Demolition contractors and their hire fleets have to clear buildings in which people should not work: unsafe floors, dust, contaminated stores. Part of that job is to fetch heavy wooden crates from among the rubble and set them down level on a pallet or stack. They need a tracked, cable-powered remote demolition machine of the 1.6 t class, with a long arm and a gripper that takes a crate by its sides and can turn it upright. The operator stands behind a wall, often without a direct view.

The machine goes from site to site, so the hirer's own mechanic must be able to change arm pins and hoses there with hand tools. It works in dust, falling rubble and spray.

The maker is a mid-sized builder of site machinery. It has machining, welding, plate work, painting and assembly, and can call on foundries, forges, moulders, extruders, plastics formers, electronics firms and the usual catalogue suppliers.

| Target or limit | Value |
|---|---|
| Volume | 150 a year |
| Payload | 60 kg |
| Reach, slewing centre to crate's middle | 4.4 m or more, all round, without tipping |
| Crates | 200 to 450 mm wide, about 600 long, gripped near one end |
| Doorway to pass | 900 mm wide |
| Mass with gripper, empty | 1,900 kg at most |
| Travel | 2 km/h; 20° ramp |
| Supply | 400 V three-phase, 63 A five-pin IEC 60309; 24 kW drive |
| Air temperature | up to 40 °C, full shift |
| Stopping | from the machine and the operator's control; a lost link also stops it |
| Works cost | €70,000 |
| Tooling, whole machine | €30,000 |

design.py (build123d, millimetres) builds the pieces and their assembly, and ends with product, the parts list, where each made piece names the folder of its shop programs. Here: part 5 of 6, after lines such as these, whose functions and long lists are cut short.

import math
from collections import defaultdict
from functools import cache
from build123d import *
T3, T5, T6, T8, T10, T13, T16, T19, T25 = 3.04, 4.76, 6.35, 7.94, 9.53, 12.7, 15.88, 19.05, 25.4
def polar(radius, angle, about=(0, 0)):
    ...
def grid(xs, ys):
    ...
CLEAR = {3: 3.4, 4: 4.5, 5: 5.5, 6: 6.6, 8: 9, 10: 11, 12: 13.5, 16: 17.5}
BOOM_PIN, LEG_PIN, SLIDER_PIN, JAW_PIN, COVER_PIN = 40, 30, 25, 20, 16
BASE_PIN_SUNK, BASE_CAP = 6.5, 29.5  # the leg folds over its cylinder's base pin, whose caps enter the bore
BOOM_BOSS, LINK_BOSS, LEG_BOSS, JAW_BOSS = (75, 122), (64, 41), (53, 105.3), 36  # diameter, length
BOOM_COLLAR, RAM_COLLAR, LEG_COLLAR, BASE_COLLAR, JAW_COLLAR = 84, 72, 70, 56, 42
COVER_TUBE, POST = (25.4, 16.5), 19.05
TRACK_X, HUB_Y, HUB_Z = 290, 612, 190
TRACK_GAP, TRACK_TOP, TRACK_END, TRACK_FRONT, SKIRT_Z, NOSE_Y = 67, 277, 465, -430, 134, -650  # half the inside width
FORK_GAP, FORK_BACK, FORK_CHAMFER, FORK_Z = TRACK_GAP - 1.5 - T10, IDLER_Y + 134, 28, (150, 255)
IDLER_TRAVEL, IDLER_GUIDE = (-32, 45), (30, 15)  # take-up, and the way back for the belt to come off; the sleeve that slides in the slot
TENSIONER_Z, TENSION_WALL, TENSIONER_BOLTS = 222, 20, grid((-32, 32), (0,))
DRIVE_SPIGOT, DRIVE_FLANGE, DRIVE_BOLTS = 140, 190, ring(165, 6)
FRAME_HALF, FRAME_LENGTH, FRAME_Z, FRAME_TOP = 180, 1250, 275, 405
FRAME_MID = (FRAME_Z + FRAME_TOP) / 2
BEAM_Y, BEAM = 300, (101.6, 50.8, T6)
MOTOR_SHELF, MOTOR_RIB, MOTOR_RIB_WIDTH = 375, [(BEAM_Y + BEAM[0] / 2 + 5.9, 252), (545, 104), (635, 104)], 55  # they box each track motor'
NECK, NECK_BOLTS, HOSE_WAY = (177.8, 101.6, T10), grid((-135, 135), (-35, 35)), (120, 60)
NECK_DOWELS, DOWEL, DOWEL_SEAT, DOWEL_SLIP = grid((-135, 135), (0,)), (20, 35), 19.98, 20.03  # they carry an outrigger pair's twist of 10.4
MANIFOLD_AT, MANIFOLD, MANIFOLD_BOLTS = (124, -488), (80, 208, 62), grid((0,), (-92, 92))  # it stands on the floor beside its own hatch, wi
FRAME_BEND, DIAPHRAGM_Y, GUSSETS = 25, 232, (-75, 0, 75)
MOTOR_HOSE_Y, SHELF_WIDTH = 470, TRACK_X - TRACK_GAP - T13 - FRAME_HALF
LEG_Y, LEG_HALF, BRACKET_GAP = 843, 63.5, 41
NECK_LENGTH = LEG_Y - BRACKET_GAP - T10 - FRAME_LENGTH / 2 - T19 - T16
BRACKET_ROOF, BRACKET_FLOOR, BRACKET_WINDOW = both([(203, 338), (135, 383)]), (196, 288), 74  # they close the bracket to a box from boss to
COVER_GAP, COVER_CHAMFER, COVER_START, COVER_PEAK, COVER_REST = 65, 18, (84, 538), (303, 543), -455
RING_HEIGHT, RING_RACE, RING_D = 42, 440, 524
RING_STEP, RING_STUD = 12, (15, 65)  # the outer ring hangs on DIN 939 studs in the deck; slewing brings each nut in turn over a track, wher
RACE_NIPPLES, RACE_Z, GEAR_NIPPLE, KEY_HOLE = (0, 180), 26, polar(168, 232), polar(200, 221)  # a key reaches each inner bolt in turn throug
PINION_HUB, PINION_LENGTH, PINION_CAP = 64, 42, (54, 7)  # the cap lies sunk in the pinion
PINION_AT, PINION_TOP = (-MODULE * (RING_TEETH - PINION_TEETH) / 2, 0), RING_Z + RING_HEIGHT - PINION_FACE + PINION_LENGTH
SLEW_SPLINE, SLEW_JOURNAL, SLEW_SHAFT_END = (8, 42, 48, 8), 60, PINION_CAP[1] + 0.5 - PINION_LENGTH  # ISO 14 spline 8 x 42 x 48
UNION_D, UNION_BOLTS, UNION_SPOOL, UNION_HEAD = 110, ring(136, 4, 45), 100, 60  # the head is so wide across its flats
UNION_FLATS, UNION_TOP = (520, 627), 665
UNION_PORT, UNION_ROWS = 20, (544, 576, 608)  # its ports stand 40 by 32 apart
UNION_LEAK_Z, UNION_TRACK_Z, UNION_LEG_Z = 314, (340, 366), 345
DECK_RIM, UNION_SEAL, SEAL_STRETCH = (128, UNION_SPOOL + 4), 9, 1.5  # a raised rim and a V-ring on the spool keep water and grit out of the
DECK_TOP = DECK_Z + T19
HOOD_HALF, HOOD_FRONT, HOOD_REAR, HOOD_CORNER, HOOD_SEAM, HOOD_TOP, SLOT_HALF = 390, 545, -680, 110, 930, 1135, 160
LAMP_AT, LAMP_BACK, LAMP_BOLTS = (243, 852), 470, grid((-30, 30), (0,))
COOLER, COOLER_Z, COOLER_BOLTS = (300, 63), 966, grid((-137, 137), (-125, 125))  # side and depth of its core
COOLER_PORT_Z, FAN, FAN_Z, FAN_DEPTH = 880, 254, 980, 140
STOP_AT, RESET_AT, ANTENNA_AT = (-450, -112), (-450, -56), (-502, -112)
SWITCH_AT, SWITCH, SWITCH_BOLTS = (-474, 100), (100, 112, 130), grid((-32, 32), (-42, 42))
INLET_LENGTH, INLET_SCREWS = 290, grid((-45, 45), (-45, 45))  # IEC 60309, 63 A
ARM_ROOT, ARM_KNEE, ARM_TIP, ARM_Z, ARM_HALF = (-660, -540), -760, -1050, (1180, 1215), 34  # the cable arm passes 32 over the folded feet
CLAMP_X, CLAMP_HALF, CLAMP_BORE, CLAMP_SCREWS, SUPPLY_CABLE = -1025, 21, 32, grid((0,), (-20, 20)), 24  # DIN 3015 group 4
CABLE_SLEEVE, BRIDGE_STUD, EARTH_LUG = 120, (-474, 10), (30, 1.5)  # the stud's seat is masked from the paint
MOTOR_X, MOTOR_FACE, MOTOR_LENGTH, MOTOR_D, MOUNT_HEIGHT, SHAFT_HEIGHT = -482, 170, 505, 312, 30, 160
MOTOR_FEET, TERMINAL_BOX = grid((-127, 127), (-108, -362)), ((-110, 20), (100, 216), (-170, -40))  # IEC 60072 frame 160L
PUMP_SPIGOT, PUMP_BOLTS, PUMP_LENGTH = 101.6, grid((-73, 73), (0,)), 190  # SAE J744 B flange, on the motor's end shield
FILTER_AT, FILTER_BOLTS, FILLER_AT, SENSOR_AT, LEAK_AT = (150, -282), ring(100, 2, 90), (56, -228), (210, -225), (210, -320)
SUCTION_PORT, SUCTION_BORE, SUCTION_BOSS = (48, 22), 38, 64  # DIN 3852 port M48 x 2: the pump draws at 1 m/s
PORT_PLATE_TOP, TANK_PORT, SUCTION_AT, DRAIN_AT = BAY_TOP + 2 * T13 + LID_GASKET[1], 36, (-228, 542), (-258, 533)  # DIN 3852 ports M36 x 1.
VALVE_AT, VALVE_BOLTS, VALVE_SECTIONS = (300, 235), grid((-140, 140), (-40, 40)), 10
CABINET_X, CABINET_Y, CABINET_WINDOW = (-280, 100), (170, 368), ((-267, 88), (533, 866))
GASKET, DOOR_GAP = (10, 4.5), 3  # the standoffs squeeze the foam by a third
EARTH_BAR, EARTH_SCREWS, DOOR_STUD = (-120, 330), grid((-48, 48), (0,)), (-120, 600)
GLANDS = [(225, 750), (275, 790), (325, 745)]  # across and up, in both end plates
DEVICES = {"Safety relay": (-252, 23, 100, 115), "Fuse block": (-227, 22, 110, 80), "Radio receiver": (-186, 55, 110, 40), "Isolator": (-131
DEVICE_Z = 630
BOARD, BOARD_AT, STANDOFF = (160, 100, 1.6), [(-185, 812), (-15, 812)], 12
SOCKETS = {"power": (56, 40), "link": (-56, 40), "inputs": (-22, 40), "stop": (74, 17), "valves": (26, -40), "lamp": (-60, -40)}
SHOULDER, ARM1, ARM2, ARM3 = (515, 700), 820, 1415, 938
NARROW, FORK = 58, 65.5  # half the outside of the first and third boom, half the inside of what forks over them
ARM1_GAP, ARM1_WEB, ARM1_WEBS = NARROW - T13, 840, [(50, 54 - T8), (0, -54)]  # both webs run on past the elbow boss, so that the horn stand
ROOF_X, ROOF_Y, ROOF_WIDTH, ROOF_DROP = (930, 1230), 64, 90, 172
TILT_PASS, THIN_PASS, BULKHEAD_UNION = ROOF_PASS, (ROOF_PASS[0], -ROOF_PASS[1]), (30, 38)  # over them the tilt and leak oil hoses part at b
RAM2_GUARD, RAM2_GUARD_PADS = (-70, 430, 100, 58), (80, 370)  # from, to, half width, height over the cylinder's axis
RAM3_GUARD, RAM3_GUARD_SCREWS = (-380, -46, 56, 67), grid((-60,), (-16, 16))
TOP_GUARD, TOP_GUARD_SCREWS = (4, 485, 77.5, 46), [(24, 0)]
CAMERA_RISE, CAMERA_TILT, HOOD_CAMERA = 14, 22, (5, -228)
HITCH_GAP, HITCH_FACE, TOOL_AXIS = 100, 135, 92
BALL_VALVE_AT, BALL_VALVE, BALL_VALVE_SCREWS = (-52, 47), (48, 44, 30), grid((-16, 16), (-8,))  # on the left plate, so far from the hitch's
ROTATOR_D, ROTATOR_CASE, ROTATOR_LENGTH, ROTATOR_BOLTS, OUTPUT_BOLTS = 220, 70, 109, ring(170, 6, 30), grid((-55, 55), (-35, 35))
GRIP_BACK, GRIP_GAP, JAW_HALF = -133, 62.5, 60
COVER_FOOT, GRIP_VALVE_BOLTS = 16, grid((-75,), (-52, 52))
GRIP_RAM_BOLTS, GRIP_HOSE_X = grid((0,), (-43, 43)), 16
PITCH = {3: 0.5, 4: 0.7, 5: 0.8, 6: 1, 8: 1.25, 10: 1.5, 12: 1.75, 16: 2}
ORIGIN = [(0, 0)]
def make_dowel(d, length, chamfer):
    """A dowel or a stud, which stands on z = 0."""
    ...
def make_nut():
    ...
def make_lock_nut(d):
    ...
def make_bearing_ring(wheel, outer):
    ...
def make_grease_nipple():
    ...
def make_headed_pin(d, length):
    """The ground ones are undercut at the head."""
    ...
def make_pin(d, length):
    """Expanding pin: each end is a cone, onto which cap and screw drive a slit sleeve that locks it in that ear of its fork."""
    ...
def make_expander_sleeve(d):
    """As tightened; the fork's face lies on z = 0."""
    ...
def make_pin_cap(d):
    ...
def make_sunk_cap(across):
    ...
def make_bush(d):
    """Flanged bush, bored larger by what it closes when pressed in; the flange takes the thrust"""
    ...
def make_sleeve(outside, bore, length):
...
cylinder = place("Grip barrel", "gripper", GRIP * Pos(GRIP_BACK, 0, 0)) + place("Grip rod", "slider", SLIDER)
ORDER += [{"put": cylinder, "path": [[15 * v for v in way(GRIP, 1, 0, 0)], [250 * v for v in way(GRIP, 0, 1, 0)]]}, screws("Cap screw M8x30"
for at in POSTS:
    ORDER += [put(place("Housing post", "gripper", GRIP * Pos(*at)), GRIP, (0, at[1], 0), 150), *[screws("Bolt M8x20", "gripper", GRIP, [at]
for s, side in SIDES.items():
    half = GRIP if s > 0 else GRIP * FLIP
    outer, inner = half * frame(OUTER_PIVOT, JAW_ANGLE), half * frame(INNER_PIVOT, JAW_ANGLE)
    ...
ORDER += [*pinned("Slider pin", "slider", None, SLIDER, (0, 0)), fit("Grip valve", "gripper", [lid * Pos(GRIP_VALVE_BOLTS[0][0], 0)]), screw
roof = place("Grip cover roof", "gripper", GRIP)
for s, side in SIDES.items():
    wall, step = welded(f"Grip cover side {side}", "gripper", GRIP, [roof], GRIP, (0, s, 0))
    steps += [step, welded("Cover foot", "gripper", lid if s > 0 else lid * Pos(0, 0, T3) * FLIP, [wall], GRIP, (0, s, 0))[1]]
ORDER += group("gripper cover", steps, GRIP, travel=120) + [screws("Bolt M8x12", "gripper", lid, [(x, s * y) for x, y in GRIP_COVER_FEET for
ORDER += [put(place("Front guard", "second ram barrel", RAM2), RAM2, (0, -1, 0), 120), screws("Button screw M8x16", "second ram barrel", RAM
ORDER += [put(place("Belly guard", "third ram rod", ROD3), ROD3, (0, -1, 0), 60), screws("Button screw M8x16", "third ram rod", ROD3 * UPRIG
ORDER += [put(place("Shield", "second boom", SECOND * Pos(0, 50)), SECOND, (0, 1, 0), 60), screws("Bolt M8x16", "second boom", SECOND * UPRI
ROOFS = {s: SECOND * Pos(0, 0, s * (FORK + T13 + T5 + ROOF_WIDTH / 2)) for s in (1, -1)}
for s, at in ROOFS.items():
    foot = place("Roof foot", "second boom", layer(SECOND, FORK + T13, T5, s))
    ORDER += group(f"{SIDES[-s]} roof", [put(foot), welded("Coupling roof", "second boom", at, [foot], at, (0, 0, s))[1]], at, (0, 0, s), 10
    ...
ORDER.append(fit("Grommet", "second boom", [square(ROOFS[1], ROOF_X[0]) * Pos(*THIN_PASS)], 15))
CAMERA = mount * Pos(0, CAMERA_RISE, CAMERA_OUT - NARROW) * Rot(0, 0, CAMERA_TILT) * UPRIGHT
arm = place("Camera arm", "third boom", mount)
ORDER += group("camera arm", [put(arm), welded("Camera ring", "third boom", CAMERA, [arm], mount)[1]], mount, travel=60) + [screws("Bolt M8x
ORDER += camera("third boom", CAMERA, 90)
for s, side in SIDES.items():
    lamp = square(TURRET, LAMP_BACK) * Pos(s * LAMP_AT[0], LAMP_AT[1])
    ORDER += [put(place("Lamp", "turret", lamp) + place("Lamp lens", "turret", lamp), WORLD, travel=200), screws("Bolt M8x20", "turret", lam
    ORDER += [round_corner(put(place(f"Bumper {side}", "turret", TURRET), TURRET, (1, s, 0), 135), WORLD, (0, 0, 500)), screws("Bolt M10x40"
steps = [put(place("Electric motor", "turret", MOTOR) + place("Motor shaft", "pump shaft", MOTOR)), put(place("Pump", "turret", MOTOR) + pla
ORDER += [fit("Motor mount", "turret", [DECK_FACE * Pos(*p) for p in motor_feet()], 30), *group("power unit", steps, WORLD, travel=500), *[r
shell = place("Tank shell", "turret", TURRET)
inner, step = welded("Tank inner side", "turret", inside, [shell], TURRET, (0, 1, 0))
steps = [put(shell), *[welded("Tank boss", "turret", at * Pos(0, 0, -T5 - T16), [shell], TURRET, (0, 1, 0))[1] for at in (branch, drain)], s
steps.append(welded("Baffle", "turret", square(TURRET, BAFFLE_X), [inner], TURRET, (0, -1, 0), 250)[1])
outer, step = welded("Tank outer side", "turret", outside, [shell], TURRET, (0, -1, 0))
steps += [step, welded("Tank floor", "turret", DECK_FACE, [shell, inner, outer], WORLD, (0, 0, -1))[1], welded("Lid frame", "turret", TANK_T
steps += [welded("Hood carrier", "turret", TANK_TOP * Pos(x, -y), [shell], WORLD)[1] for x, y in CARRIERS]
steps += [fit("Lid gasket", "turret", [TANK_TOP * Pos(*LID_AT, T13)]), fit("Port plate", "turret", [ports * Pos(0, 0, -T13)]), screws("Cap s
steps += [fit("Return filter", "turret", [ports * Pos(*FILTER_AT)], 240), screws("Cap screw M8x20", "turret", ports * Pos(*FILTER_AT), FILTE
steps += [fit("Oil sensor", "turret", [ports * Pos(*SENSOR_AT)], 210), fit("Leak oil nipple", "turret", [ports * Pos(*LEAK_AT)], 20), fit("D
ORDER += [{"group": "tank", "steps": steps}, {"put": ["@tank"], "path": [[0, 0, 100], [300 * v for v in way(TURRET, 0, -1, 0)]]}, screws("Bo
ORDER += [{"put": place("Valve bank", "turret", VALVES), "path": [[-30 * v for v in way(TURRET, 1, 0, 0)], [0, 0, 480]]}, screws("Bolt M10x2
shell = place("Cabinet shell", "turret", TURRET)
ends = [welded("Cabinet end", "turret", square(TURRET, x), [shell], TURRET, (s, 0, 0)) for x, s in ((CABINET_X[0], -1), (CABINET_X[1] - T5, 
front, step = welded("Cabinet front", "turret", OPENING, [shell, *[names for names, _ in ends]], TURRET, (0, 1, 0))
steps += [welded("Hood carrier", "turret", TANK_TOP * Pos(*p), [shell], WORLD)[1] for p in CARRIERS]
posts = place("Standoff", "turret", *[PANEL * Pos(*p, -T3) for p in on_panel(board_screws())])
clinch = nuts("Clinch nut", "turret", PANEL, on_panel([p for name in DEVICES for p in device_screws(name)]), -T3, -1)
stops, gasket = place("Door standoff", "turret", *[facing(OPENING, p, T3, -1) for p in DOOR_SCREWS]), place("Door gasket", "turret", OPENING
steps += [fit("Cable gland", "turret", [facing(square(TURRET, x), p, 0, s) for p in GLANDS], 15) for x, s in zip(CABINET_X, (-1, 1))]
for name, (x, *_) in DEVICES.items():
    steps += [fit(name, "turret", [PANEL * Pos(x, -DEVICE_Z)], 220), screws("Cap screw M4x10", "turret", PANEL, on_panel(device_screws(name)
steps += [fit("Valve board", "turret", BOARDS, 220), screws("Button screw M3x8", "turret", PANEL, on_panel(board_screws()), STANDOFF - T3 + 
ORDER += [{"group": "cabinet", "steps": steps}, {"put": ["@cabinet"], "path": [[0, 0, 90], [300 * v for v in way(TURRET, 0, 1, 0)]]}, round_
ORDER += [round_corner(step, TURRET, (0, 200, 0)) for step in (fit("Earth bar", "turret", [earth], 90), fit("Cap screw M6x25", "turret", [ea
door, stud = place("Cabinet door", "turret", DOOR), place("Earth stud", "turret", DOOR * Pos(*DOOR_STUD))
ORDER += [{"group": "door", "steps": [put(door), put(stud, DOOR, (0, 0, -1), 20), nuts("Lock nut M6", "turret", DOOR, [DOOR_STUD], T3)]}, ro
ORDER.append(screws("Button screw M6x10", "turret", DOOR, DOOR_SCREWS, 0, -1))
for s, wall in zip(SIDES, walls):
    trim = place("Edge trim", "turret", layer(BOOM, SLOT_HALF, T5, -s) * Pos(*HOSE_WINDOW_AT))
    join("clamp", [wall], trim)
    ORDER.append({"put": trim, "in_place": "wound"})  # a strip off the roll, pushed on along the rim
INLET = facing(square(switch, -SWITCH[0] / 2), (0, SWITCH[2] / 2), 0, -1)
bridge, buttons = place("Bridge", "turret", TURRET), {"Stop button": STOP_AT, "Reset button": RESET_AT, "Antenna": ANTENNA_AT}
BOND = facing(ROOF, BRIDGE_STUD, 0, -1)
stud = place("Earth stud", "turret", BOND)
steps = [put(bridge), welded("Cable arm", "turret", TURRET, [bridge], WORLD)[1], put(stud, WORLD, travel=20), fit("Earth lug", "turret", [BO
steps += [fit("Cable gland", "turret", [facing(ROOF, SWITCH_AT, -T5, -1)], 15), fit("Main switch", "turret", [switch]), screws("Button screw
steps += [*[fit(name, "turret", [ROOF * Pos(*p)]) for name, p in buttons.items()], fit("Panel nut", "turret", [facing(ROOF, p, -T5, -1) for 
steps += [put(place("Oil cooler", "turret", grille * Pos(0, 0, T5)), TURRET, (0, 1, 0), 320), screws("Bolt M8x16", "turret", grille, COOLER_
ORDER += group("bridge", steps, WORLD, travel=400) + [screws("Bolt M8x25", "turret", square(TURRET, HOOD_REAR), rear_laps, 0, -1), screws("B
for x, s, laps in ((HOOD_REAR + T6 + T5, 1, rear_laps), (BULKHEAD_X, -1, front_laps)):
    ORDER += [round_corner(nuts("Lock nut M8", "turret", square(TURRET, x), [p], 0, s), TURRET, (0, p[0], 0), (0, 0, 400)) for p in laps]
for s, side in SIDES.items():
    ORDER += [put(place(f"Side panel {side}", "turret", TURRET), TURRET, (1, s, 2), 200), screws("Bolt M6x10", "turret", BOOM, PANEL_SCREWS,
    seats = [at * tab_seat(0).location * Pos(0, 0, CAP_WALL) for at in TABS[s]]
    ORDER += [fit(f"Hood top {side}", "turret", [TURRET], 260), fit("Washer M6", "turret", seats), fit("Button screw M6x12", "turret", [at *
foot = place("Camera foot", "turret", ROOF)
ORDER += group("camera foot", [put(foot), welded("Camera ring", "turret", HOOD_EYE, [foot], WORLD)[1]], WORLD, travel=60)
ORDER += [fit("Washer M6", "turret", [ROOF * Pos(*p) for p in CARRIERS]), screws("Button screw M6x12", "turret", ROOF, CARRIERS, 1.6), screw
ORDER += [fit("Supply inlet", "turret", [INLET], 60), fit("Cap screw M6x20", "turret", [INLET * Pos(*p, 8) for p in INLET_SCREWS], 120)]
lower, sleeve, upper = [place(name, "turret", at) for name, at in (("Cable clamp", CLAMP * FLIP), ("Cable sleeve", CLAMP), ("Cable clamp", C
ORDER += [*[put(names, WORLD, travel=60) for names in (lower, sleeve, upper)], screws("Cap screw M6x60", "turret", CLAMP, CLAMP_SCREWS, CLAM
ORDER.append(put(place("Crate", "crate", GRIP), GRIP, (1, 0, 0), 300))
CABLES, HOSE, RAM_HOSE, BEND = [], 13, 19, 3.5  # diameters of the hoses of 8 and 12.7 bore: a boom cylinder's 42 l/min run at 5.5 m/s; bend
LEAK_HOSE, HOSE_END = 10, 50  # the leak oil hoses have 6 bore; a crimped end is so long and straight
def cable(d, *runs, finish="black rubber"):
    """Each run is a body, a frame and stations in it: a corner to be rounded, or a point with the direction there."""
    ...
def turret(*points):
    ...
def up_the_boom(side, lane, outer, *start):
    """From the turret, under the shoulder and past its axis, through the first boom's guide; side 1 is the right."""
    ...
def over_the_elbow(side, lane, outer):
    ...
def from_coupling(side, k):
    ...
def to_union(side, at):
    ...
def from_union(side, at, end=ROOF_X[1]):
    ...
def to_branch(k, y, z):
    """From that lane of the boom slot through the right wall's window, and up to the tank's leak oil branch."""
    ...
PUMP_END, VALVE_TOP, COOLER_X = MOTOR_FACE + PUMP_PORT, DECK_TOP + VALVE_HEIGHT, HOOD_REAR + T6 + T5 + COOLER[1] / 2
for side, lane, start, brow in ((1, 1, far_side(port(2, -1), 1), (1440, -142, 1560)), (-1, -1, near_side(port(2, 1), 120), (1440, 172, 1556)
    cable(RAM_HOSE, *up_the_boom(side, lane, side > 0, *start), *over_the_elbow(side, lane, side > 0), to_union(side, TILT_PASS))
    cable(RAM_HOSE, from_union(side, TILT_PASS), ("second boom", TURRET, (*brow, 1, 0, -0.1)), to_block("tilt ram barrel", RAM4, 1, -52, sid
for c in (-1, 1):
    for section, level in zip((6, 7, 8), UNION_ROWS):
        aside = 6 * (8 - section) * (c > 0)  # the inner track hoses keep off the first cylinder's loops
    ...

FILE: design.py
# Leak oil from the motors' cases and brakes: the track motors' through the union, the slew motor's, and the rotator's down the booms
for s in SIDES:
    cable(LEAK_HOSE, ("carrier", WORLD, (158 * s, HUB_Y - 64, HUB_Z), (158 * s, MOTOR_HOSE_Y - 8, HUB_Z), (140 * s, MOTOR_HOSE_Y - 8, 335), (s * 62, DIAPHRAGM_Y, 322), (s * UNION_PORT, 130, UNION_LEAK_Z), (s * UNION_PORT, UNION_D / 2 - 4, UNION_LEAK_Z)))
cable(LEAK_HOSE, turret((0, -UNION_HEAD / 2, UNION_ROWS[1]), (0, -136, UNION_ROWS[1]), (110, -128, 712), *to_branch(1, -128, 712)))
cable(LEAK_HOSE, turret((*PINION_AT, DECK_TOP + 232), (*PINION_AT, 820), (PINION_AT[0] + 30, -128, 820), (110, -128, 730), *to_branch(0, -128, 730)))
cable(LEAK_HOSE, *up_the_boom(-1, 0, 0, *reversed(to_branch(2, 120, 556))), *over_the_elbow(-1, 0, 0), to_union(-1, THIN_PASS))

# The loops from the couplings to the rotator hang free, 1,700 long at least for a longest reach of 1,540; those on the left are gathered in a spiral wrap
WRAP = ("third boom", TURRET, (1380, 231, 1056, -0.2, 0.1, -1), (1400, 245, 790, 0.35, 0, -1), (1690, 215, 580, 1, -0.15, 0)), ("hitch", TOOL, (22, 170, -84, 1, 0, 0.1))
for k, (brow, belly) in enumerate((
    ((1380, 178, 1492, 1, 0.4, -0.05), (1510, 256, 1340, 0, 0.1, -1)),
    ((1360, 146, 1417, 1, 0.2, -0.2), (1490, 200, 1275, 0.05, 0.25, -1)),
    ((1370, 146, 1372, 1, 0.05, -0.2), (1480, 142, 1255, -0.1, 0.2, -1)),
)):
    cable(HOSE, from_coupling(-1, k), ("second boom", TURRET, brow), ("third boom", TURRET, belly), *WRAP)

cable(LEAK_HOSE, from_union(-1, THIN_PASS, ROOF_X[0] + 90), ("second boom", TURRET, (1380, 178, 1480, 1, 0.4, -0.05)), ("third boom", TURRET, (1498, 255, 1340, 0, 0.1, -1)), *WRAP)  # tied behind the highest loop
cable(30, *WRAP)
cable(HOSE, from_coupling(1, 2), ("second boom", TURRET, (1270, -228, 1375, 1, -0.6, -0.6)), ("third boom", TURRET, (1370, -273, 1190, 0.15, 0, -1), (1400, -263, 945, 0.15, 0.05, -1), (1500, -242, 670, 0.7, 0.15, -1)), ("hitch", TURRET, (1700, -202, 536, 1, 0.25, -0.35), (1890, -124, 484, 1, 0.7, -0.1), (1965, -42, 496, 0.65, 1, 0.6)), ("hitch", TOOL, (14, 10, -155, 0.75, 0, 0.65)))
cable(10, ("hitch", TOOL, (56, 180, -72), (56, 180, 45), (46, 100, 45)))  # the left grip line goes on to the swivel
cable(10, ("hitch", TOOL, (34, 160, -72), (34, 160, 20), (30, 108, 20)))  # the swivel's leak oil joins the motor's, and goes with it to the tank
for x, end, level in ((-10, 50, -25), (10, 20, -8)):  # the ball valve lets the grip line down into the leak oil, before the tool is uncoupled
    start = (BALL_VALVE_AT[0] + x, HITCH_GAP + T19 + BALL_VALVE[2] - 10, BALL_VALVE_AT[1] - BALL_VALVE[1] / 2)
    cable(8, ("hitch", TOOL, start, (*start[:2], level), (end, start[1], level), (end, math.sqrt(ROTATOR_D**2 / 4 - level**2), level)))
for s in SIDES:
    cable(8, ("gripper", GRIP, (GRIP_BACK - 38, 18 * s, 75), (GRIP_BACK - 38, 18 * s, 112), (GRIP_VALVE_BOLTS[0][0] - 30, 18 * s, 112)))
    cable(8, ("gripper", GRIP, (GRIP_VALVE_BOLTS[0][0] + 52, 18 * s, 106), (GRIP_HOSE_X, 18 * s, 106), (GRIP_HOSE_X, 18 * s, 35)))


# Current
def terminal(name, end, y, x=0):
    """On the top (1) or bottom (-1) of a device in the cabinet."""
    at, _, height, _ = DEVICES[name]
    return (at + x, y, DEVICE_Z + end * height / 2)


def link(d, a, b, level, finish="black rubber"):
    cable(d, turret(a, (*a[:2], level), (*b[:2], level), b), finish=finish)


def socket(board, name, along=0, out=0):
    """On a board's connector, or so far in front of it."""
    x, z = SOCKETS[name]
    return (BOARD_AT[board][0] - x - along, CABINET_Y[0] + STANDOFF + BOARD[2] + 9 + out, BOARD_AT[board][1] + z)


def leaving(board, name, along, end, gland, lane=(0, 0)):
    """From a board's connector out through a gland in the rear (0) or front (1) end."""
    y, z = GLANDS[gland][0] + lane[0], GLANDS[gland][1] + lane[1]
    first, s = socket(board, name, along), 2 * end - 1
    return [first, (first[0], y, first[2]), (CABINET_X[end] - 28 * s, y, z)]


def rising(name, y, z, x=0):
    """From a device's top terminal up to that height."""
    start = terminal(name, 1, y, x)
    return start, (*start[:2], z)


# 400 V
EARTH, CLAMP_Z, CABLE_DROP = "#8fb52a plastic", ARM_Z[1] + CLAMP_HALF, CLAMP_X - CABLE_SLEEVE - BEND * SUPPLY_CABLE
cable(SUPPLY_CABLE, ("turret", INLET, (0, 0, INLET_LENGTH, 0, 0, 1)), turret((-908, 52, CLAMP_Z - 12, -1, -1.4, 0.5), (CLAMP_X + 22, 0, CLAMP_Z, -1, 0, 0), (CABLE_DROP, 0, CLAMP_Z), (CABLE_DROP, 0, HOOD_TOP - 60, 0, 0, -1)), ("carrier", WORLD, (660, 1060, 420, 0, 0.2, -1), (380, 1090, 13, -1, -0.3, 0), (-316, 725, 13, -1, -0.45, 0), (-563, 667, 13, -1, 0, 0), (-716, 697, 13, -1, -0.1, 0), (-1009, 543, 13, -1, -0.5, 0), (-1256, 459, 13, -1, -0.1, 0), (-1399, 510, 13, -1, 0.4, 0)))
cable(19, turret((*SWITCH_AT, HOOD_TOP + 20), (*SWITCH_AT, 1000), (-385, *GLANDS[0]), (DEVICES["Isolator"][0], *GLANDS[0]), terminal("Isolator", 1, GLANDS[0][0])))
cable(19, turret(*rising("Soft starter", *GLANDS[1]), (-400, *GLANDS[1]), (MOTOR_X + 30, 190, 872), (MOTOR_X + 30, MOTOR_FACE + TERMINAL_BOX[2][1], 872)))
for y in (190, 205, 220):
    link(7, terminal("Isolator", -1, y), terminal("Contactor", -1, y), 540)
    link(7, terminal("Contactor", 1, y), terminal("Soft starter", 1, y), 737)
link(7, terminal("Isolator", -1, 240), terminal("Power supply", -1, 240), 525)

# 24 V, CAN and the stop circuit
link(8, terminal("Power supply", -1, 225, 15), terminal("Fuse block", -1, 222), 512)
link(5, terminal("Fuse block", -1, 205, 6), terminal("Safety relay", -1, 230, -5), 550)
link(6, terminal("Radio receiver", -1, 190, -12), terminal("Safety relay", -1, 190), 535)  # both stop channels, and the reset
link(5, terminal("Radio receiver", -1, 195, 12), terminal("Soft starter", -1, 198), 522)  # run
link(6, terminal("Safety relay", -1, 248), terminal("Contactor", -1, 255), 540)  # coil and mirror contact
for board in (0, 1):
    cable(6, turret(*rising("Fuse block", 222 - 22 * board, 710 + 10 * board), (-232 + 100 * board, 258, 722), socket(board, "power", out=62), socket(board, "power")))
    cable(6, turret(*rising("Safety relay", 248 - 20 * board, 706), socket(board, "stop", out=55), socket(board, "stop")))
    lane = (GLANDS[0][0], GLANDS[0][1] + 5 - 10 * board)
    cable(9, turret(socket(board, "valves"), socket(board, "valves", out=40 + 25 * board), (CABINET_X[1] - 25, *lane, 1, 0, 0), (VALVE_AT[0] - 132, *lane)))
cable(6, turret(socket(0, "link"), socket(0, "link", out=30), socket(1, "power", 8, 30), socket(1, "power", 8)))
cable(5, turret(*rising("Radio receiver", 190, 712), (-170, 305, 722), socket(1, "link", out=105), socket(1, "link")))
cable(5, turret(socket(1, "inputs", -8), socket(1, "inputs", -8, 42), (CABINET_X[1] - 25, GLANDS[0][0] + 9, GLANDS[0][1], 1, 0, 0), (150, GLANDS[0][0] + 9, GLANDS[0][1]), (150, GLANDS[0][0] + 9, VALVE_TOP - 15), (VALVE_AT[0] - 80, GLANDS[0][0] + 9, VALVE_TOP - 15)))  # pressure sensor

# Protective earth: from the supply's core to the bar, which its screws bond to cabinet and deck, and on to the motor's core, the door, and the bridge with its cable arm
BAR = [(EARTH_BAR[0] + x, EARTH_BAR[1], DECK_TOP + T3 + 14) for x in (-28, 0, 28, -14)]
link(6, terminal("Isolator", 1, 245, 15), BAR[0], 705, EARTH)
link(6, terminal("Soft starter", 1, 285, -18), BAR[2], 734, EARTH)
cable(6, turret(BAR[1], (*BAR[1][:2], DOOR_STUD[1]), (DOOR_STUD[0], CABINET_Y[1] + DOOR_GAP + T3 - 16, DOOR_STUD[1])), finish=EARTH)
cable(6, turret(BAR[3], (*BAR[3][:2], GLANDS[2][1]), (CABINET_X[0] + 25, *GLANDS[2], -1, 0, 0), (-370, *GLANDS[2]), (-370, 310, 915), (-370, 120, 920), (-400, BRIDGE_STUD[1], 1060)), ("turret", BOND, (EARTH_LUG[0], 0, T5 + 4, -1, 0, 0)), finish=EARTH)

# Lamps, outrigger valves and cameras; these leads cross the boom slot under the first cylinder's swing
cable(6, turret(*leaving(0, "lamp", 0, 1, 2, (4, 4)), (160, 329, 749), (435, 320, LAMP_AT[1]), (435, *LAMP_AT), (LAMP_BACK, *LAMP_AT)))
cable(6, turret(*leaving(1, "lamp", 0, 1, 2, (-5, 3)), (148, 320, 748), (140, 200, 730), (125, 100, 728), (135, 40, 690), (135, -150, 690), (340, -150, 800), (435, -LAMP_AT[0], LAMP_AT[1]), (LAMP_BACK, -LAMP_AT[0], LAMP_AT[1])))
cable(8, turret(*leaving(1, "link", -7, 1, 2, (0, -6)), (158, 325, 739), (150, 200, 725), (125, 90, 715), (0, 0, 715), (0, 0, UNION_TOP)))  # 24 V and CAN, through the slip ring to the outrigger valves
rail = (MANIFOLD_AT[0] - 30, MANIFOLD_AT[1] + 88, FRAME_Z + T8 + MANIFOLD[2] + 22)
cable(8, ("carrier", WORLD, (0, -UNION_D / 2, UNION_LEAK_Z, 0, -1, 0), (70, -DIAPHRAGM_Y, FRAME_MID, 0.3, -1, 0.2), (*rail, 0, -1, 0)))
WALL = 5 - SLOT_HALF
cable(6, turret(*leaving(0, "inputs", -7, 1, 1, (4, 0)), (146, 279, 790), (174, 190, 690), (110, WALL, 700), (-245, WALL, 700), (-245, WALL, 1165), (-110, HOOD_CAMERA[1], 1183), (HOOD_CAMERA[0] - 44, HOOD_CAMERA[1], 1183)))
MOUNT = THIRD * camera_frame()
SLEEVE = ("third boom", MOUNT, (-130, 45, 139, 0, -0.2, 1), (-140, 52, 205, -0.15, 0.45, 1), (-150, 120, 279, 0, 1, 1), (-102, 156, 348, 1, -0.05, 0.75), (-45, 115, 362, 0.55, -1, -0.1)), ("third boom", CAMERA, (0, 0, 44, 0, 0, -1))
start = [*leaving(1, "inputs", 7, 1, 1, (-4, 0)), (138, 271, 790), (132, 190, 664), (152, -120, 675), (380, -120, 675)]
cable(6, *up_the_boom(1, 1, 0, *start), *over_the_elbow(1, 1, 0), ("second boom", ROOFS[1], *[(x, *THIN_PASS, 1, 0, 0) for x in (ROOF_X[0] - 30, ROOF_X[1])]), ("second boom", SECOND, (ARM2, -10, 116, 0.7, -1, 0)), ("third boom", MOUNT, (-135, 105, 105, 0.1, -1, 0)), *SLEEVE)
cable(18, *SLEEVE, finish="#e8dc3c plastic")


# Through the rear gland: stop and reset buttons, antenna, fan, motor thermistors, oil sensor and filter switch
def behind(lane, *points):
    y, z = polar(7.5, 60 * lane, GLANDS[2])
    return [(CABINET_X[0] + 25, y, z), (-330 - 6 * lane, y, z), (-330 - 6 * lane, 310, 915), (-330 - 6 * lane, 170, 920), *points]


cable(5, turret(*rising("Safety relay", 205, 702, -6), (-215, 320, 705), *behind(0, (-330, 40, 950), (*STOP_AT, 1000), (*STOP_AT, HOOD_TOP - 45))))
link(5, (STOP_AT[0], STOP_AT[1] + 6, HOOD_TOP - 45), (*RESET_AT, HOOD_TOP - 45), HOOD_TOP - 75)
cable(5, turret(*rising("Radio receiver", 182, 706, 15), (-190, 325, 706), *behind(1, (-336, 20, 940), (*ANTENNA_AT, 980), (*ANTENNA_AT, HOOD_TOP - 12))))
cable(6, turret(*rising("Fuse block", 185, 728), (-200, 330, 728), *behind(2, (-400, 0, FAN_Z), (HOOD_REAR + T6 + T5 + FAN_DEPTH, 0, FAN_Z))))
cable(5, turret(*rising("Soft starter", 250, 735, 18), (-20, 345, 735), (-215, 345, 735), *behind(3, (-348, -60, 885), (MOTOR_X + 70, -60, 880), (MOTOR_X + 70, MOTOR_FACE + TERMINAL_BOX[2][0], 880))))
cable(5, turret(socket(0, "inputs"), socket(0, "inputs", 0, 125), *behind(4, (-354, -195, 915), (-290, -195, 1005), (120, -195, 1005), (*SENSOR_AT, 1005), (*SENSOR_AT, PORT_PLATE_TOP + 40))))
cable(5, turret(socket(1, "inputs"), socket(1, "inputs", 0, 135), *behind(5, (-360, -185, 920), (-290, -185, 1030), (60, -185, 1030), (*FILTER_AT, 1030), (*FILTER_AT, PORT_PLATE_TOP + 74))))


# ---- The pieces
S355, S235, C45, PIN_STEEL, FREE_CUTTING = "structural steel S355", "mild steel S235", "steel C45", "alloy steel 42CrMo4", "free-cutting steel 11SMnPb30"
YELLOW, HOOD, GREY, BLACK, ZINC, RUBBER = "#e6ab12 paint", "#e9b42a plastic", "#3a3c42 paint", "#222326 paint", "zinc steel", "black rubber"
STANDARDS = {"Bolt": "ISO4017", "Cap screw": "ISO4762", "Button screw": "ISO7380", "Sunk screw": "ISO10642", "Set screw": "ISO4026"}


def made(name, material, finish):
    return name, {"folder": name.lower().replace(" ", "_"), "material": material, "finish": finish}


def bought(name, sold_as, **more):
    return name, {"bought": sold_as, **more}


def female(where, d, spots, start, end, pitch=None):
    return [{"male": False, "d": d, "pitch": pitch or PITCH[d], "from": spot(where, *p, start), "to": spot(where, *p, end)} for p in spots]


def male(d, pitch, length):
    return [{"male": True, "d": d, "pitch": pitch, "from": [0, 0, 0], "to": [0, 0, -length]}]


PIECES = dict([
    made("Frame shell", S355, GREY),
    made("Diaphragm", S355, GREY),
    made("Frame floor", S355, GREY),
    made("Frame end", S355, GREY),
    made("Ring seat", S355, GREY),
    made("Seat gusset", S355, GREY),
    made("Cross beam", S355, GREY),
    made("Track plate", S355, GREY),
    made("Tension wall", S355, GREY),
    made("Track skirt left", S355, GREY),
    made("Track skirt right", S355, GREY),
    made("Motor shelf", S355, GREY),
    made("Motor rib", S355, GREY),
    made("Roller", C45, BLACK),
    made("Roller axle", C45, ZINC),
    bought("Bearing outer ring", "BEARING 6204"),
    bought("Bearing inner ring", "BEARING 6204"),
    made("Roller spacer", C45, ZINC),
    bought("Roller seal", "radial shaft seal DIN 3760 AS 28 x 47 x 7, NBR, with dust lip", finish=RUBBER, grams=14, material="rubber NBR"),
    made("Idler hub", S355, BLACK),
    made("Idler disc", S355, BLACK),
    made("Idler axle", C45, ZINC),
    bought("Idler bearing outer ring", "ball bearing 6306-2RS, 30 x 72 x 19, 16 kN static", finish="steel", grams=230),
    bought("Idler bearing inner ring", "ball bearing 6306-2RS, 30 x 72 x 19, 16 kN static", finish="steel", grams=120),
    made("Idler spacer", C45, ZINC),
    bought("Idler seal", "radial shaft seal DIN 3760 AS 40 x 72 x 7, NBR, with dust lip", finish=RUBBER, grams=32, material="rubber NBR"),
    bought("Tensioner", "grease track tensioner with recoil spring", finish=BLACK, grams=7500, threads=female(square(WORLD, FORK_BACK + T10 - TENSION_WALL), 16, ORIGIN, 0, 34) + female(square(WORLD, 0), 10, [(y, x) for x, y in TENSIONER_BOLTS], 0, -22)),
    made("Idler fork", S355, BLACK),
    made("Idler guide", C45, ZINC),
    made("Track hatch", S235, GREY),
    bought("Travel motor", "hydraulic wheel motor 400 cm3 with spring brake and counterbalance valve", finish=BLACK, grams=15000, threads=female(WORLD, 10, DRIVE_BOLTS, -TRACK_GAP, -46)),
    bought("Travel hub", "hydraulic wheel motor 400 cm3 with spring brake and counterbalance valve", finish=BLACK, grams=9000, threads=female(WORLD, 10, DRIVE_BOLTS, -T25 / 2, -33.5)),
    made("Sprocket", "wear steel 450 HB", BLACK),
    bought("Track belt", "rubber track belt 200 x 72 x 44, steel cored", finish=RUBBER, grams=41000, material="rubber"),
    made("Bracket inner plate", S355, GREY),
    made("Leg boss", S355, GREY),
    made("Cover tube", S355, GREY),
    made("Bracket roof", S355, GREY),
    made("Bracket floor", S355, GREY),
    made("Base collar", S355, GREY),
    made("Bracket outer plate", S355, GREY),
    made("Neck tube", S355, GREY),
    made("Neck flange", S355, GREY),
    bought("Dowel", "ISO2338 20x35"),
    made("Bush 30", "phosphor bronze", "bronze"),
    bought("Grease nipple", "grease nipple DIN 71412 A M6", finish=ZINC, grams=4, threads=male(6, 1, 4.5)),
    bought("Leg barrel", "hydraulic cylinder 70/40, 18 MPa, with load-holding valve and greased, bushed eyes, leg size", finish=BLACK, grams=8000),
    bought("Leg rod", "hydraulic cylinder 70/40, 18 MPa, with load-holding valve and greased, bushed eyes, leg size", finish="chrome", grams=6000),
    made("Ram base pin", PIN_STEEL, ZINC),
    bought("Expander sleeve 30", "slit taper sleeve for 30 mm expanding pivot pins", finish=ZINC, grams=12),
    made("Sunk cap", FREE_CUTTING, ZINC),
    made("Leg shell", S355, YELLOW),
    made("Leg tip", S355, YELLOW),
    made("Leg belly", S355, YELLOW),
    made("Lashing eye", S355, YELLOW),
    made("Sole", S355, YELLOW),
    made("Leg collar", S355, YELLOW),
    made("Foot pad", "rubber NR", RUBBER),
    made("Pad sleeve", FREE_CUTTING, ZINC),
    bought("Lock nut M10", "ISO7040 M10"),
    made("Leg pin", PIN_STEEL, ZINC),
    made("Pin cap 30", FREE_CUTTING, ZINC),
    made("Cover roof a", S355, YELLOW),
    made("Cover nose a", S355, YELLOW),
    made("Cover pin", PIN_STEEL, ZINC),
    made("Pin cap 20", FREE_CUTTING, ZINC),
    made("Cover roof b", S355, YELLOW),
    made("Cover nose b", S355, YELLOW),
    made("Bracket hatch", S235, GREY),
    made("Belly plate", S355, GREY),
    made("Valve hatch", S355, GREY),
    bought("Leg manifold", "hydraulic manifold with four 4/3 solenoid valves 24 V and CAN driver", finish=ZINC, grams=9000, threads=female(WORLD, 8, MANIFOLD_BOLTS, 0, 18)),
    bought("Union body", "rotary union, 6 oil ways and a leak oil way, with slip ring", finish=BLACK, grams=7800),
    bought("Union spool", "rotary union, 6 oil ways and a leak oil way, with slip ring", finish="steel", grams=10500),
    bought("Union seal", "V-ring V-100A, NBR", finish=RUBBER, grams=14, material="rubber NBR"),
    bought("Slew inner ring", "four-point ball slewing bearing 524 x 60, sealed, inner teeth m5 z70", finish="blackened steel", grams=16000),
    bought("Slew outer ring", "four-point ball slewing bearing 524 x 60, sealed, inner teeth m5 z70", finish="blackened steel", grams=21000, threads=[t for a in RACE_NIPPLES for t in female(square(Rot(0, 0, a), RING_D / 2), 6, [(0, RACE_Z)], 0, -10)]),
    made("Deck", S355, GREY),
    made("Deck rim", S355, GREY),
    made("Cheek", S355, GREY),
    made("Deck rib", S355, GREY),
    made("Cheek tie", S355, GREY),
    made("Slot wall", S355, GREY),
    made("Lamp plate", S355, GREY),
    made("Lamp guard left", S355, GREY),
    made("Lamp guard right", S355, GREY),
    made("Hood tab", S235, GREY),
    made("Bulkhead", S355, GREY),
    made("Rear panel", S355, GREY),
    made("Sill", S355, GREY),
    bought("Ring stud", "stud DIN 939 M12 x 65, class 10.9", finish=ZINC, grams=62, threads=[{"male": True, "d": 12, "pitch": PITCH[12], "from": [0, 0, a], "to": [0, 0, b]} for a, b in ((RING_STUD[0], 0), (sum(RING_STUD) - 30, sum(RING_STUD)))]),
    bought("Nut M12", "ISO4032 M12"),
    made("Driver packer", S355, ZINC),
    made("Union driver", S355, ZINC),
    bought("Deck plug", "screw plug M22 x 1.5 with face seal", finish=ZINC, grams=100, threads=male(22, 1.5, 12)),
    bought("Slew motor", "orbital hydraulic slew motor 400 cm3 with taper roller bearings for 30 kN, spring brake and crossover valves", finish=BLACK, grams=17000),
    bought("Slew shaft", "orbital hydraulic slew motor 400 cm3 with taper roller bearings for 30 kN, spring brake and crossover valves", finish="steel", grams=2800, threads=female(WORLD, 10, ORIGIN, SLEW_SHAFT_END, SLEW_SHAFT_END + 26)),
    made("Slew pinion", "case-hardening steel 16MnCr5", "steel"),
    made("Pinion cap", FREE_CUTTING, ZINC),
    bought("First barrel", "hydraulic cylinder 100/45, 18 MPa, with load-holding valve and greased, bushed eyes, first boom", finish=BLACK, grams=17500),
    bought("First rod", "hydraulic cylinder 100/45, 18 MPa, with load-holding valve and greased, bushed eyes, first boom", finish="chrome", grams=10800),
    made("Shoulder pin", PIN_STEEL, ZINC),
    bought("Expander sleeve 40", "slit taper sleeve for 40 mm expanding pivot pins", finish=ZINC, grams=22),
    made("Pin cap 40", FREE_CUTTING, ZINC),
    made("First boom plate", S355, YELLOW),
    made("First boom web", S355, YELLOW),
    made("Boom boss", S355, YELLOW),
    made("Ram collar", S355, YELLOW),
    made("Hose guide", S355, YELLOW),
    made("Bush 40", "phosphor bronze", "bronze"),
    made("Narrow pin", PIN_STEEL, ZINC),
    bought("Second barrel", "hydraulic cylinder 80/45, 18 MPa, with load-holding valve and greased, bushed eyes, second boom", finish=BLACK, grams=11500, threads=female(UPRIGHT, 8, grid(RAM2_GUARD_PADS, (0,)), -RAM2_GUARD[3], 14 - RAM2_GUARD[3])),
    bought("Second rod", "hydraulic cylinder 80/45, 18 MPa, with load-holding valve and greased, bushed eyes, second boom", finish="chrome", grams=8000),
    made("Second boom plate", S355, YELLOW),
    made("Second boom top", S355, YELLOW),
    made("Second boom bottom", S355, YELLOW),
    made("Boom collar", S355, YELLOW),
    made("Link pin", PIN_STEEL, ZINC),
    bought("Third barrel", "hydraulic cylinder 80/45, 18 MPa, with load-holding valve and greased, bushed eyes, third boom", finish=BLACK, grams=12500),
    bought("Third rod", "hydraulic cylinder 80/45, 18 MPa, with load-holding valve and greased, bushed eyes, third boom", finish="chrome", grams=9200, threads=female(UPRIGHT, 8, RAM3_GUARD_SCREWS, -RAM3_GUARD[3], 16 - RAM3_GUARD[3])),
    made("Third boom plate", S355, YELLOW),
    made("Third boom web", S355, YELLOW),
    made("Guard collar", S355, YELLOW),
    bought("Tilt barrel", "hydraulic cylinder 70/40, 18 MPa, with load-holding valve and greased, bushed eyes, tilt size", finish=BLACK, grams=8500, threads=female(UPRIGHT, 8, TOP_GUARD_SCREWS, TOP_GUARD[3], TOP_GUARD[3] - 16)),
    bought("Tilt rod", "hydraulic cylinder 70/40, 18 MPa, with load-holding valve and greased, bushed eyes, tilt size", finish="chrome", grams=6500, threads=female(square(WORLD, 0), 10, ORIGIN, 36, 20)),
    made("Top guard", S355, BLACK),
    made("Side link", S355, YELLOW),
    made("Link boss", S355, YELLOW),
    made("Link bush", "phosphor bronze", "bronze"),
    made("Guard pin", PIN_STEEL, ZINC),
    made("Rod guard", S355, BLACK),
    made("Push channel", S355, YELLOW),
    made("Hitch face", S355, BLACK),
    made("Hitch plate", S355, BLACK),
    bought("Rotator case", "worm slew drive with 50 cm3 orbital motor and oil swivel", finish=BLACK, grams=21000, threads=female(square(WORLD, 0), 12, ROTATOR_BOLTS, 0, 24)),
    bought("Rotator output", "worm slew drive with 50 cm3 orbital motor and oil swivel", finish=BLACK, grams=7000, threads=female(square(WORLD, 0), 12, OUTPUT_BOLTS, ROTATOR_LENGTH, ROTATOR_LENGTH - 24)),
    made("Hitch spacer", FREE_CUTTING, ZINC),
    made("Hitch pin", PIN_STEEL, ZINC),
    bought("Ball valve", "block ball valve DN6, 35 MPa, with lever", finish=ZINC, grams=450),
    made("Housing back", S355, YELLOW),
    made("Housing plate", S355, YELLOW),
    made("Jaw collar", S355, YELLOW),
    made("Housing nose", S355, YELLOW),
    bought("Grip barrel", "hydraulic cylinder 50/25, 18 MPa, rear flange", finish=BLACK, grams=3200),
    bought("Grip rod", "hydraulic cylinder 50/25, 18 MPa, rear flange", finish="chrome", grams=1800),
    made("Housing post", FREE_CUTTING, YELLOW),
    made("Inner bar", S355, BLACK),
    made("Inner root boss", S355, BLACK),
    made("Inner tip boss", S355, BLACK),
    made("Bush 20", "phosphor bronze", "bronze"),
    made("Housing pin", PIN_STEEL, ZINC),
    bought("Expander sleeve 20", "slit taper sleeve for 20 mm expanding pivot pins", finish=ZINC, grams=5),
    made("Drive tube", S355, BLACK),
    made("Drive link", S355, BLACK),
    made("Drive spacer", S355, BLACK),
    made("Outer link", S355, YELLOW),
    made("Outer root boss", S355, YELLOW),
    made("Jaw pin", PIN_STEEL, ZINC),
    made("Holder boss", S355, YELLOW),
    made("Pad back", S355, YELLOW),
    made("Holder plate", S355, YELLOW),
    made("Grip pad left", "stainless steel 304", "stainless steel"),
    made("Holder pin", PIN_STEEL, ZINC),
    made("Grip pad right", "stainless steel 304", "stainless steel"),
    made("Slider pin", PIN_STEEL, ZINC),
    made("Pin cap 25", FREE_CUTTING, ZINC),
    bought("Grip valve", "hydraulic pressure reducer and lock valve block", finish=ZINC, grams=2200),
    made("Grip cover roof", S235, YELLOW),
    made("Grip cover side left", S235, YELLOW),
    made("Cover foot", S235, YELLOW),
    made("Grip cover side right", S235, YELLOW),
    made("Front guard", S355, BLACK),
    made("Belly guard", S355, BLACK),
    made("Shield", S355, BLACK),
    made("Roof foot", S355, BLACK),
    made("Coupling roof", S355, BLACK),
    bought("Quick coupling", "flat-face hydraulic bulkhead coupling ISO 16028", finish=ZINC, grams=380, threads=male(22, 1.5, 22)),
    bought("Bulkhead union", "straight bulkhead union ISO 8434-1 15L, M22 x 1.5", finish=ZINC, grams=130, threads=male(22, 1.5, BULKHEAD_UNION[0])),
    bought("Grommet", "NBR rubber grommet 18 x 22.5, for 5 mm plate", finish=RUBBER, material="rubber NBR", grams=3),
    bought("Panel nut", "thin nut M22 x 1.5", finish=ZINC, grams=22, threads=female(WORLD, 22, ORIGIN, 0, 7, 1.5)),
    made("Camera arm", S355, BLACK),
    made("Camera ring", S355, BLACK),
    bought("Camera", "dome camera 24 V 6 W with wireless video link, IP67", finish="white plastic", grams=450),
    bought("Camera window", "dome camera 24 V 6 W with wireless video link, IP67", finish="black plastic", grams=3),
    bought("Lamp", "LED work lamp 24 V 27 W, IP67", finish=BLACK, grams=650, threads=female(WORLD, 8, LAMP_BOLTS, 0, 20)),
    bought("Lamp lens", "LED work lamp 24 V 27 W, IP67", finish="white plastic", grams=70),
    made("Bumper left", "ductile iron", GREY),
    made("Bumper right", "ductile iron", GREY),
    bought("Motor shaft", "pump motor 400 V 24 kW, 1470 rpm, IEC 160L on feet, SAE B face and splined hollow shaft, with thermistors", finish="steel", grams=42000),
    bought("Electric motor", "pump motor 400 V 24 kW, 1470 rpm, IEC 160L on feet, SAE B face and splined hollow shaft, with thermistors", finish="#30363f paint", grams=103000, threads=female(WORLD, 12, PUMP_BOLTS, 0, -26)),
    bought("Pump", "load-sensing axial piston pump 45 cm3, 18 MPa, SAE B-B spline, with inlet elbow", finish=BLACK, grams=17800),
    bought("Pump shaft", "load-sensing axial piston pump 45 cm3, 18 MPa, SAE B-B spline, with inlet elbow", finish="steel", grams=3200),
    bought("Motor mount", "anti-vibration mount 60 x 30, M12", finish=RUBBER, grams=260, threads=male(12, 1.75, 16) + female(WORLD, 12, ORIGIN, MOUNT_HEIGHT, MOUNT_HEIGHT - 18)),
    made("Tank shell", S235, GREY),
    made("Tank inner side", S235, GREY),
    made("Tank boss", S235, GREY),
    bought("Suction boss", "steel weld-in port boss M48 x 2", finish=GREY, grams=240, material=S235, threads=female(WORLD, SUCTION_PORT[0], ORIGIN, 0, SUCTION_PORT[1], 2)),
    made("Baffle", S235, GREY),
    made("Tank outer side", S235, GREY),
    made("Tank floor", S235, GREY),
    made("Lid frame", S235, GREY),
    made("Lid gasket", "rubber NBR", RUBBER),
    made("Port plate", S235, GREY),
    made("Hood carrier", S235, GREY),
    bought("Return filter", "tank-top return filter 10 um with flange seal, screw lid and clogging switch", finish="aluminium", grams=1600),
    bought("Filler cap", "filler breather M32", finish="black plastic", grams=150, threads=male(32, 1.5, 12)),
    bought("Oil sensor", "oil level and temperature sensor 24 V, M22", finish="brass", grams=220, threads=male(22, 1.5, 12)),
    bought("Leak oil nipple", "hose nipple M22 x 1.5 with face seal", finish=ZINC, grams=110, threads=male(22, 1.5, 12)),
    bought("Drain plug", "magnetic screw plug M36 x 1.5 with face seal", finish=ZINC, grams=310, threads=male(TANK_PORT, 1.5, 18)),
    bought("Leak oil branch", "adjustable branch fitting for three hoses, M36 x 1.5 with face seal", finish=ZINC, grams=720, threads=male(TANK_PORT, 1.5, 18)),
    bought("Suction nipple", "tank-mounted suction screen, 1 mm mesh, 100 l/min, with 0.1 bar bypass and 38 mm hose nipple, M48 x 2 with face seal", finish=ZINC, grams=620, threads=male(SUCTION_PORT[0], 2, SUCTION_PORT[1])),
    bought("Valve bank", "proportional valve bank, 10 sections, 24 V coils, load sensing, with relief valve, dump valve and pressure sensor", finish="blackened steel", grams=41000),
    made("Cabinet shell", S235, GREY),
    made("Cabinet end", S235, GREY),
    made("Cabinet front", S235, GREY),
    bought("Standoff", "STANDOFF M3x12"),
    bought("Clinch nut", "CLINCH M4"),
    bought("Door standoff", "STANDOFF M6x6"),
    bought("Door gasket", "self-adhesive EPDM foam strip 10 x 4.5", finish=RUBBER, grams=10, material="foam"),
    bought("Cable gland", "cable gland M32 with sealing insert", finish="black plastic", grams=35, threads=male(32, 1.5, 10)),
    bought("Safety relay", "two-channel safety relay 24 V, three 6 A contacts, with monitored reset and contactor feedback", finish="light grey plastic", grams=200),
    bought("Fuse block", "fused distribution block 24 V, four ways", finish="black plastic", grams=160),
    bought("Radio receiver", "radio receiver 24 V with CAN, two safety stop contacts, reset and run contacts", finish="light grey plastic", grams=350),
    bought("Isolator", "isolator 400 V 63 A with 50 A fuses and earth terminal", finish="light grey plastic", grams=450),
    bought("Contactor", "contactor 400 V 30 kW, 24 V coil, with mirror contact", finish="light grey plastic", grams=1100),
    bought("Soft starter", "soft starter 400 V 30 kW with run input, phase monitor, thermistor input and earth terminal", finish="light grey plastic", grams=1300),
    bought("Power supply", "power supply 400 V to 24 V 20 A with input fuses", finish="light grey plastic", grams=1200),
    made("Valve board", "FR4", "green"),
    bought("Earth bar", "brass earth terminal bar, 16 mm2", finish="brass", grams=180),
    made("Cabinet door", S235, GREY),
    bought("Earth stud", "STUD M6x16"),
    bought("Earth lug", "tinned copper ring lug 10 mm2, M6", finish="steel", grams=6),
    bought("Lock nut M6", "ISO7040 M6"),
    bought("Edge trim", "EPDM grommet edging with steel clip core, for 5 mm plate", finish=RUBBER, grams=90),
    made("Bridge", S355, GREY),
    made("Cable arm", S355, GREY),
    bought("Main switch", "enclosed main switch 400 V 63 A, IP66, with padlockable handle", finish=BLACK, grams=1700, threads=female(WORLD, 6, SWITCH_BOLTS, 0, 14) + female(square(Pos(0, 0, SWITCH[2] / 2), -SWITCH[0] / 2), 6, INLET_SCREWS, 0, 14)),
    bought("Lock nut M8", "ISO7040 M8"),
    bought("Stop button", "emergency stop button 24 V, two contacts, M22", finish="red plastic", grams=80, threads=male(22, 1.5, 12)),
    bought("Reset button", "push button 24 V, M22", finish="blue plastic", grams=50, threads=male(22, 1.5, 12)),
    bought("Antenna", "stub antenna M22", finish="black plastic", grams=60, threads=male(22, 1.5, 12)),
    bought("Oil cooler", "oil cooler 0.17 kW/K with guarded 254 mm blowing fan 24 V 130 W and thermostat", finish="aluminium", grams=9500, threads=female(WORLD, 8, COOLER_BOLTS, 0, 16)),
    made("Side panel left", S235, YELLOW),
    made("Hood top left", "ASA", HOOD),
    made("Side panel right", S235, YELLOW),
    made("Hood top right", "ASA", HOOD),
    made("Camera foot", S355, BLACK),
    bought("Washer M6", "large washer 6.4 x 18 x 1.6, ISO 7093", finish=ZINC, grams=3),
    bought("Supply inlet", "IEC 60309 inlet and connector, 400 V 63 A, five pins", finish="light grey plastic", grams=1600),
    bought("Cable clamp", "clamp half DIN 3015 group 4, 32 mm, aluminium", finish="aluminium", grams=60),
    bought("Cable sleeve", "rubber bend relief sleeve for 24 mm cable", finish=RUBBER, grams=65, material="rubber CR"),
    bought("Crate", "wooden crate of mineral sand, 50 kg", finish="pine", grams=50000, material="pine", prop=True),

    *[bought(name, f"{STANDARDS[kind]} M{size}") for name in PLACES for kind, _, size in [name.partition(" M")] if kind in STANDARDS],
])

if __name__ == "__main__":
    assembly = Compound(children=[
        *[at * make_frame_shell() for at in PLACES["Frame shell"]],  # Frame shell
        *[at * make_diaphragm() for at in PLACES["Diaphragm"]],  # Diaphragm
        *[at * make_frame_floor() for at in PLACES["Frame floor"]],  # Frame floor
        *[at * make_frame_end(True) for at in PLACES["Frame end"]],  # Frame end
        *[at * make_ring_seat() for at in PLACES["Ring seat"]],  # Ring seat
        *[at * make_seat_gusset() for at in PLACES["Seat gusset"]],  # Seat gusset
        *[at * make_box_tube(BEAM, 2 * (TRACK_X - TRACK_GAP - T13)) for at in PLACES["Cross beam"]],  # Cross beam
        *[at * make_track_plate() for at in PLACES["Track plate"]],  # Track plate
        *[at * make_tension_wall() for at in PLACES["Tension wall"]],  # Tension wall
        *[at * make_track_skirt_left() for at in PLACES["Track skirt left"]],  # Track skirt left
        *[at * make_track_skirt_right() for at in PLACES["Track skirt right"]],  # Track skirt right
        *[at * make_strip(MOTOR_SHELF, SHELF_WIDTH, T10) for at in PLACES["Motor shelf"]],  # Motor shelf
        *[at * make_motor_rib() for at in PLACES["Motor rib"]],  # Motor rib
        *[at * make_roller() for at in PLACES["Roller"]],  # Roller
        *[at * make_axle("Roller") for at in PLACES["Roller axle"]],  # Roller axle
        *[at * make_bearing_ring("Roller", True) for at in PLACES["Bearing outer ring"]],  # Bearing outer ring
        *[at * make_bearing_ring("Roller", False) for at in PLACES["Bearing inner ring"]],  # Bearing inner ring
        *[at * make_wheel_spacer("Roller") for at in PLACES["Roller spacer"]],  # Roller spacer
        *[at * make_wheel_seal("Roller") for at in PLACES["Roller seal"]],  # Roller seal
        *[at * make_idler_hub() for at in PLACES["Idler hub"]],  # Idler hub
        *[at * make_idler_disc() for at in PLACES["Idler disc"]],  # Idler disc
        *[at * make_axle("Idler") for at in PLACES["Idler axle"]],  # Idler axle
        *[at * make_bearing_ring("Idler", True) for at in PLACES["Idler bearing outer ring"]],  # Idler bearing outer ring
        *[at * make_bearing_ring("Idler", False) for at in PLACES["Idler bearing inner ring"]],  # Idler bearing inner ring
        *[at * make_wheel_spacer("Idler") for at in PLACES["Idler spacer"]],  # Idler spacer
        *[at * make_wheel_seal("Idler") for at in PLACES["Idler seal"]],  # Idler seal
        *[at * make_tensioner() for at in PLACES["Tensioner"]],  # Tensioner
        *[at * make_idler_fork() for at in PLACES["Idler fork"]],  # Idler fork
        *[at * make_sleeve(IDLER_GUIDE[0], CLEAR[10], IDLER_GUIDE[1]) for at in PLACES["Idler guide"]],  # Idler guide
        *[at * make_track_hatch() for at in PLACES["Track hatch"]],  # Track hatch
        *[at * make_travel_motor() for at in PLACES["Travel motor"]],  # Travel motor
        *[at * make_travel_hub() for at in PLACES["Travel hub"]],  # Travel hub
        *[at * make_sprocket() for at in PLACES["Sprocket"]],  # Sprocket
        *[at * make_track_belt() for at in PLACES["Track belt"]],  # Track belt
        *[at * make_bracket_plate(False) for at in PLACES["Bracket inner plate"]],  # Bracket inner plate
        *[at * make_boss(LEG_PIN, *LEG_BOSS) for at in PLACES["Leg boss"]],  # Leg boss
        *[at * make_sleeve(*COVER_TUBE, 2 * COVER_GAP - 1) for at in PLACES["Cover tube"]],  # Cover tube
        *[at * make_bracket_roof() for at in PLACES["Bracket roof"]],  # Bracket roof
        *[at * make_strip(2 * BRACKET_FLOOR[0], 2 * BRACKET_GAP, T6) for at in PLACES["Bracket floor"]],  # Bracket floor
        *[at * make_collar(BASE_COLLAR, LEG_PIN, T10) for at in PLACES["Base collar"]],  # Base collar
        *[at * make_bracket_plate(True) for at in PLACES["Bracket outer plate"]],  # Bracket outer plate
        *[at * make_box_tube(NECK, NECK_LENGTH) for at in PLACES["Neck tube"]],  # Neck tube
        *[at * make_frame_end(False) for at in PLACES["Neck flange"]],  # Neck flange
        *[at * make_dowel(*DOWEL, 2) for at in PLACES["Dowel"]],  # Dowel
        *[at * make_bush(LEG_PIN) for at in PLACES["Bush 30"]],  # Bush 30
        *[at * make_grease_nipple() for at in PLACES["Grease nipple"]],  # Grease nipple
        *[at * make_barrel("Leg") for at in PLACES["Leg barrel"]],  # Leg barrel
        *[at * make_rod("Leg") for at in PLACES["Leg rod"]],  # Leg rod
        *[at * make_pin(*PINS["Ram base pin"]) for at in PLACES["Ram base pin"]],  # Ram base pin
        *[at * make_expander_sleeve(LEG_PIN) for at in PLACES["Expander sleeve 30"]],  # Expander sleeve 30
        *[at * make_sunk_cap(BASE_CAP) for at in PLACES["Sunk cap"]],  # Sunk cap
        *[at * make_leg_shell() for at in PLACES["Leg shell"]],  # Leg shell
        *[at * make_leg_tip() for at in PLACES["Leg tip"]],  # Leg tip
        *[at * make_leg_belly() for at in PLACES["Leg belly"]],  # Leg belly
        *[at * make_lashing_eye() for at in PLACES["Lashing eye"]],  # Lashing eye
        *[at * make_sole() for at in PLACES["Sole"]],  # Sole
        *[at * make_collar(LEG_COLLAR, LEG_PIN, T10) for at in PLACES["Leg collar"]],  # Leg collar
        *[at * make_foot_pad() for at in PLACES["Foot pad"]],  # Foot pad
        *[at * make_pad_sleeve() for at in PLACES["Pad sleeve"]],  # Pad sleeve
        *[at * make_lock_nut(10) for at in PLACES["Lock nut M10"]],  # Lock nut M10
        *[at * make_pin(*PINS["Leg pin"]) for at in PLACES["Leg pin"]],  # Leg pin
        *[at * make_pin_cap(LEG_PIN) for at in PLACES["Pin cap 30"]],  # Pin cap 30
        *[at * make_cover_roof_a() for at in PLACES["Cover roof a"]],  # Cover roof a
        *[at * make_cover_nose_a() for at in PLACES["Cover nose a"]],  # Cover nose a
        *[at * make_headed_pin(*PINS["Cover pin"]) for at in PLACES["Cover pin"]],  # Cover pin
        *[at * make_pin_cap(JAW_PIN) for at in PLACES["Pin cap 20"]],  # Pin cap 20
        *[at * make_cover_roof_b() for at in PLACES["Cover roof b"]],  # Cover roof b
        *[at * make_cover_nose_b() for at in PLACES["Cover nose b"]],  # Cover nose b
        *[at * make_bracket_hatch() for at in PLACES["Bracket hatch"]],  # Bracket hatch
        *[at * make_belly_plate() for at in PLACES["Belly plate"]],  # Belly plate
        *[at * make_valve_hatch() for at in PLACES["Valve hatch"]],  # Valve hatch
        *[at * make_leg_manifold() for at in PLACES["Leg manifold"]],  # Leg manifold
        *[at * make_union_body() for at in PLACES["Union body"]],  # Union body
        *[at * make_union_spool() for at in PLACES["Union spool"]],  # Union spool
        *[at * make_union_seal() for at in PLACES["Union seal"]],  # Union seal
        *[at * make_slew_inner_ring() for at in PLACES["Slew inner ring"]],  # Slew inner ring
        *[at * make_slew_outer_ring() for at in PLACES["Slew outer ring"]],  # Slew outer ring
        *[at * make_deck() for at in PLACES["Deck"]],  # Deck
        *[at * make_ring(*DECK_RIM, T10) for at in PLACES["Deck rim"]],  # Deck rim
        *[at * make_cheek() for at in PLACES["Cheek"]],  # Cheek
        *[at * make_deck_rib() for at in PLACES["Deck rib"]],  # Deck rib
        *[at * make_strip(120, 2 * FORK, T13) for at in PLACES["Cheek tie"]],  # Cheek tie
        *[at * make_slot_wall() for at in PLACES["Slot wall"]],  # Slot wall
        *[at * make_lamp_plate() for at in PLACES["Lamp plate"]],  # Lamp plate
        *[at * make_lamp_guard_left() for at in PLACES["Lamp guard left"]],  # Lamp guard left
        *[at * make_lamp_guard_right() for at in PLACES["Lamp guard right"]],  # Lamp guard right
        *[at * make_hood_tab() for at in PLACES["Hood tab"]],  # Hood tab
        *[at * make_bulkhead() for at in PLACES["Bulkhead"]],  # Bulkhead
        *[at * make_rear_panel() for at in PLACES["Rear panel"]],  # Rear panel
        *[at * make_sill() for at in PLACES["Sill"]],  # Sill
        *[at * make_dowel(12, sum(RING_STUD), 0.6) for at in PLACES["Ring stud"]],  # Ring stud
        *[at * make_nut() for at in PLACES["Nut M12"]],  # Nut M12
        *[at * make_driver_packer() for at in PLACES["Driver packer"]],  # Driver packer
        *[at * make_union_driver() for at in PLACES["Union driver"]],  # Union driver
        *[at * make_port_fitting(22, 12, 27, 0, 16) for at in PLACES["Deck plug"]],  # Deck plug
        *[at * make_slew_motor() for at in PLACES["Slew motor"]],  # Slew motor
        *[at * make_slew_shaft() for at in PLACES["Slew shaft"]],  # Slew shaft
        *[at * make_slew_pinion() for at in PLACES["Slew pinion"]],  # Slew pinion
        *[at * make_sunk_cap(PINION_CAP[0]) for at in PLACES["Pinion cap"]],  # Pinion cap
        *[at * make_barrel("First") for at in PLACES["First barrel"]],  # First barrel
        *[at * make_rod("First") for at in PLACES["First rod"]],  # First rod
        *[at * make_pin(*PINS["Shoulder pin"]) for at in PLACES["Shoulder pin"]],  # Shoulder pin
        *[at * make_expander_sleeve(BOOM_PIN) for at in PLACES["Expander sleeve 40"]],  # Expander sleeve 40
        *[at * make_pin_cap(BOOM_PIN) for at in PLACES["Pin cap 40"]],  # Pin cap 40
        *[at * make_first_boom_plate() for at in PLACES["First boom plate"]],  # First boom plate
        *[at * make_strip(ARM1_WEB, 2 * ARM1_GAP, T8) for at in PLACES["First boom web"]],  # First boom web
        *[at * make_boss(BOOM_PIN, *BOOM_BOSS) for at in PLACES["Boom boss"]],  # Boom boss
        *[at * make_collar(RAM_COLLAR, BOOM_PIN, T13) for at in PLACES["Ram collar"]],  # Ram collar
        *[at * make_hose_guide() for at in PLACES["Hose guide"]],  # Hose guide
        *[at * make_bush(BOOM_PIN) for at in PLACES["Bush 40"]],  # Bush 40
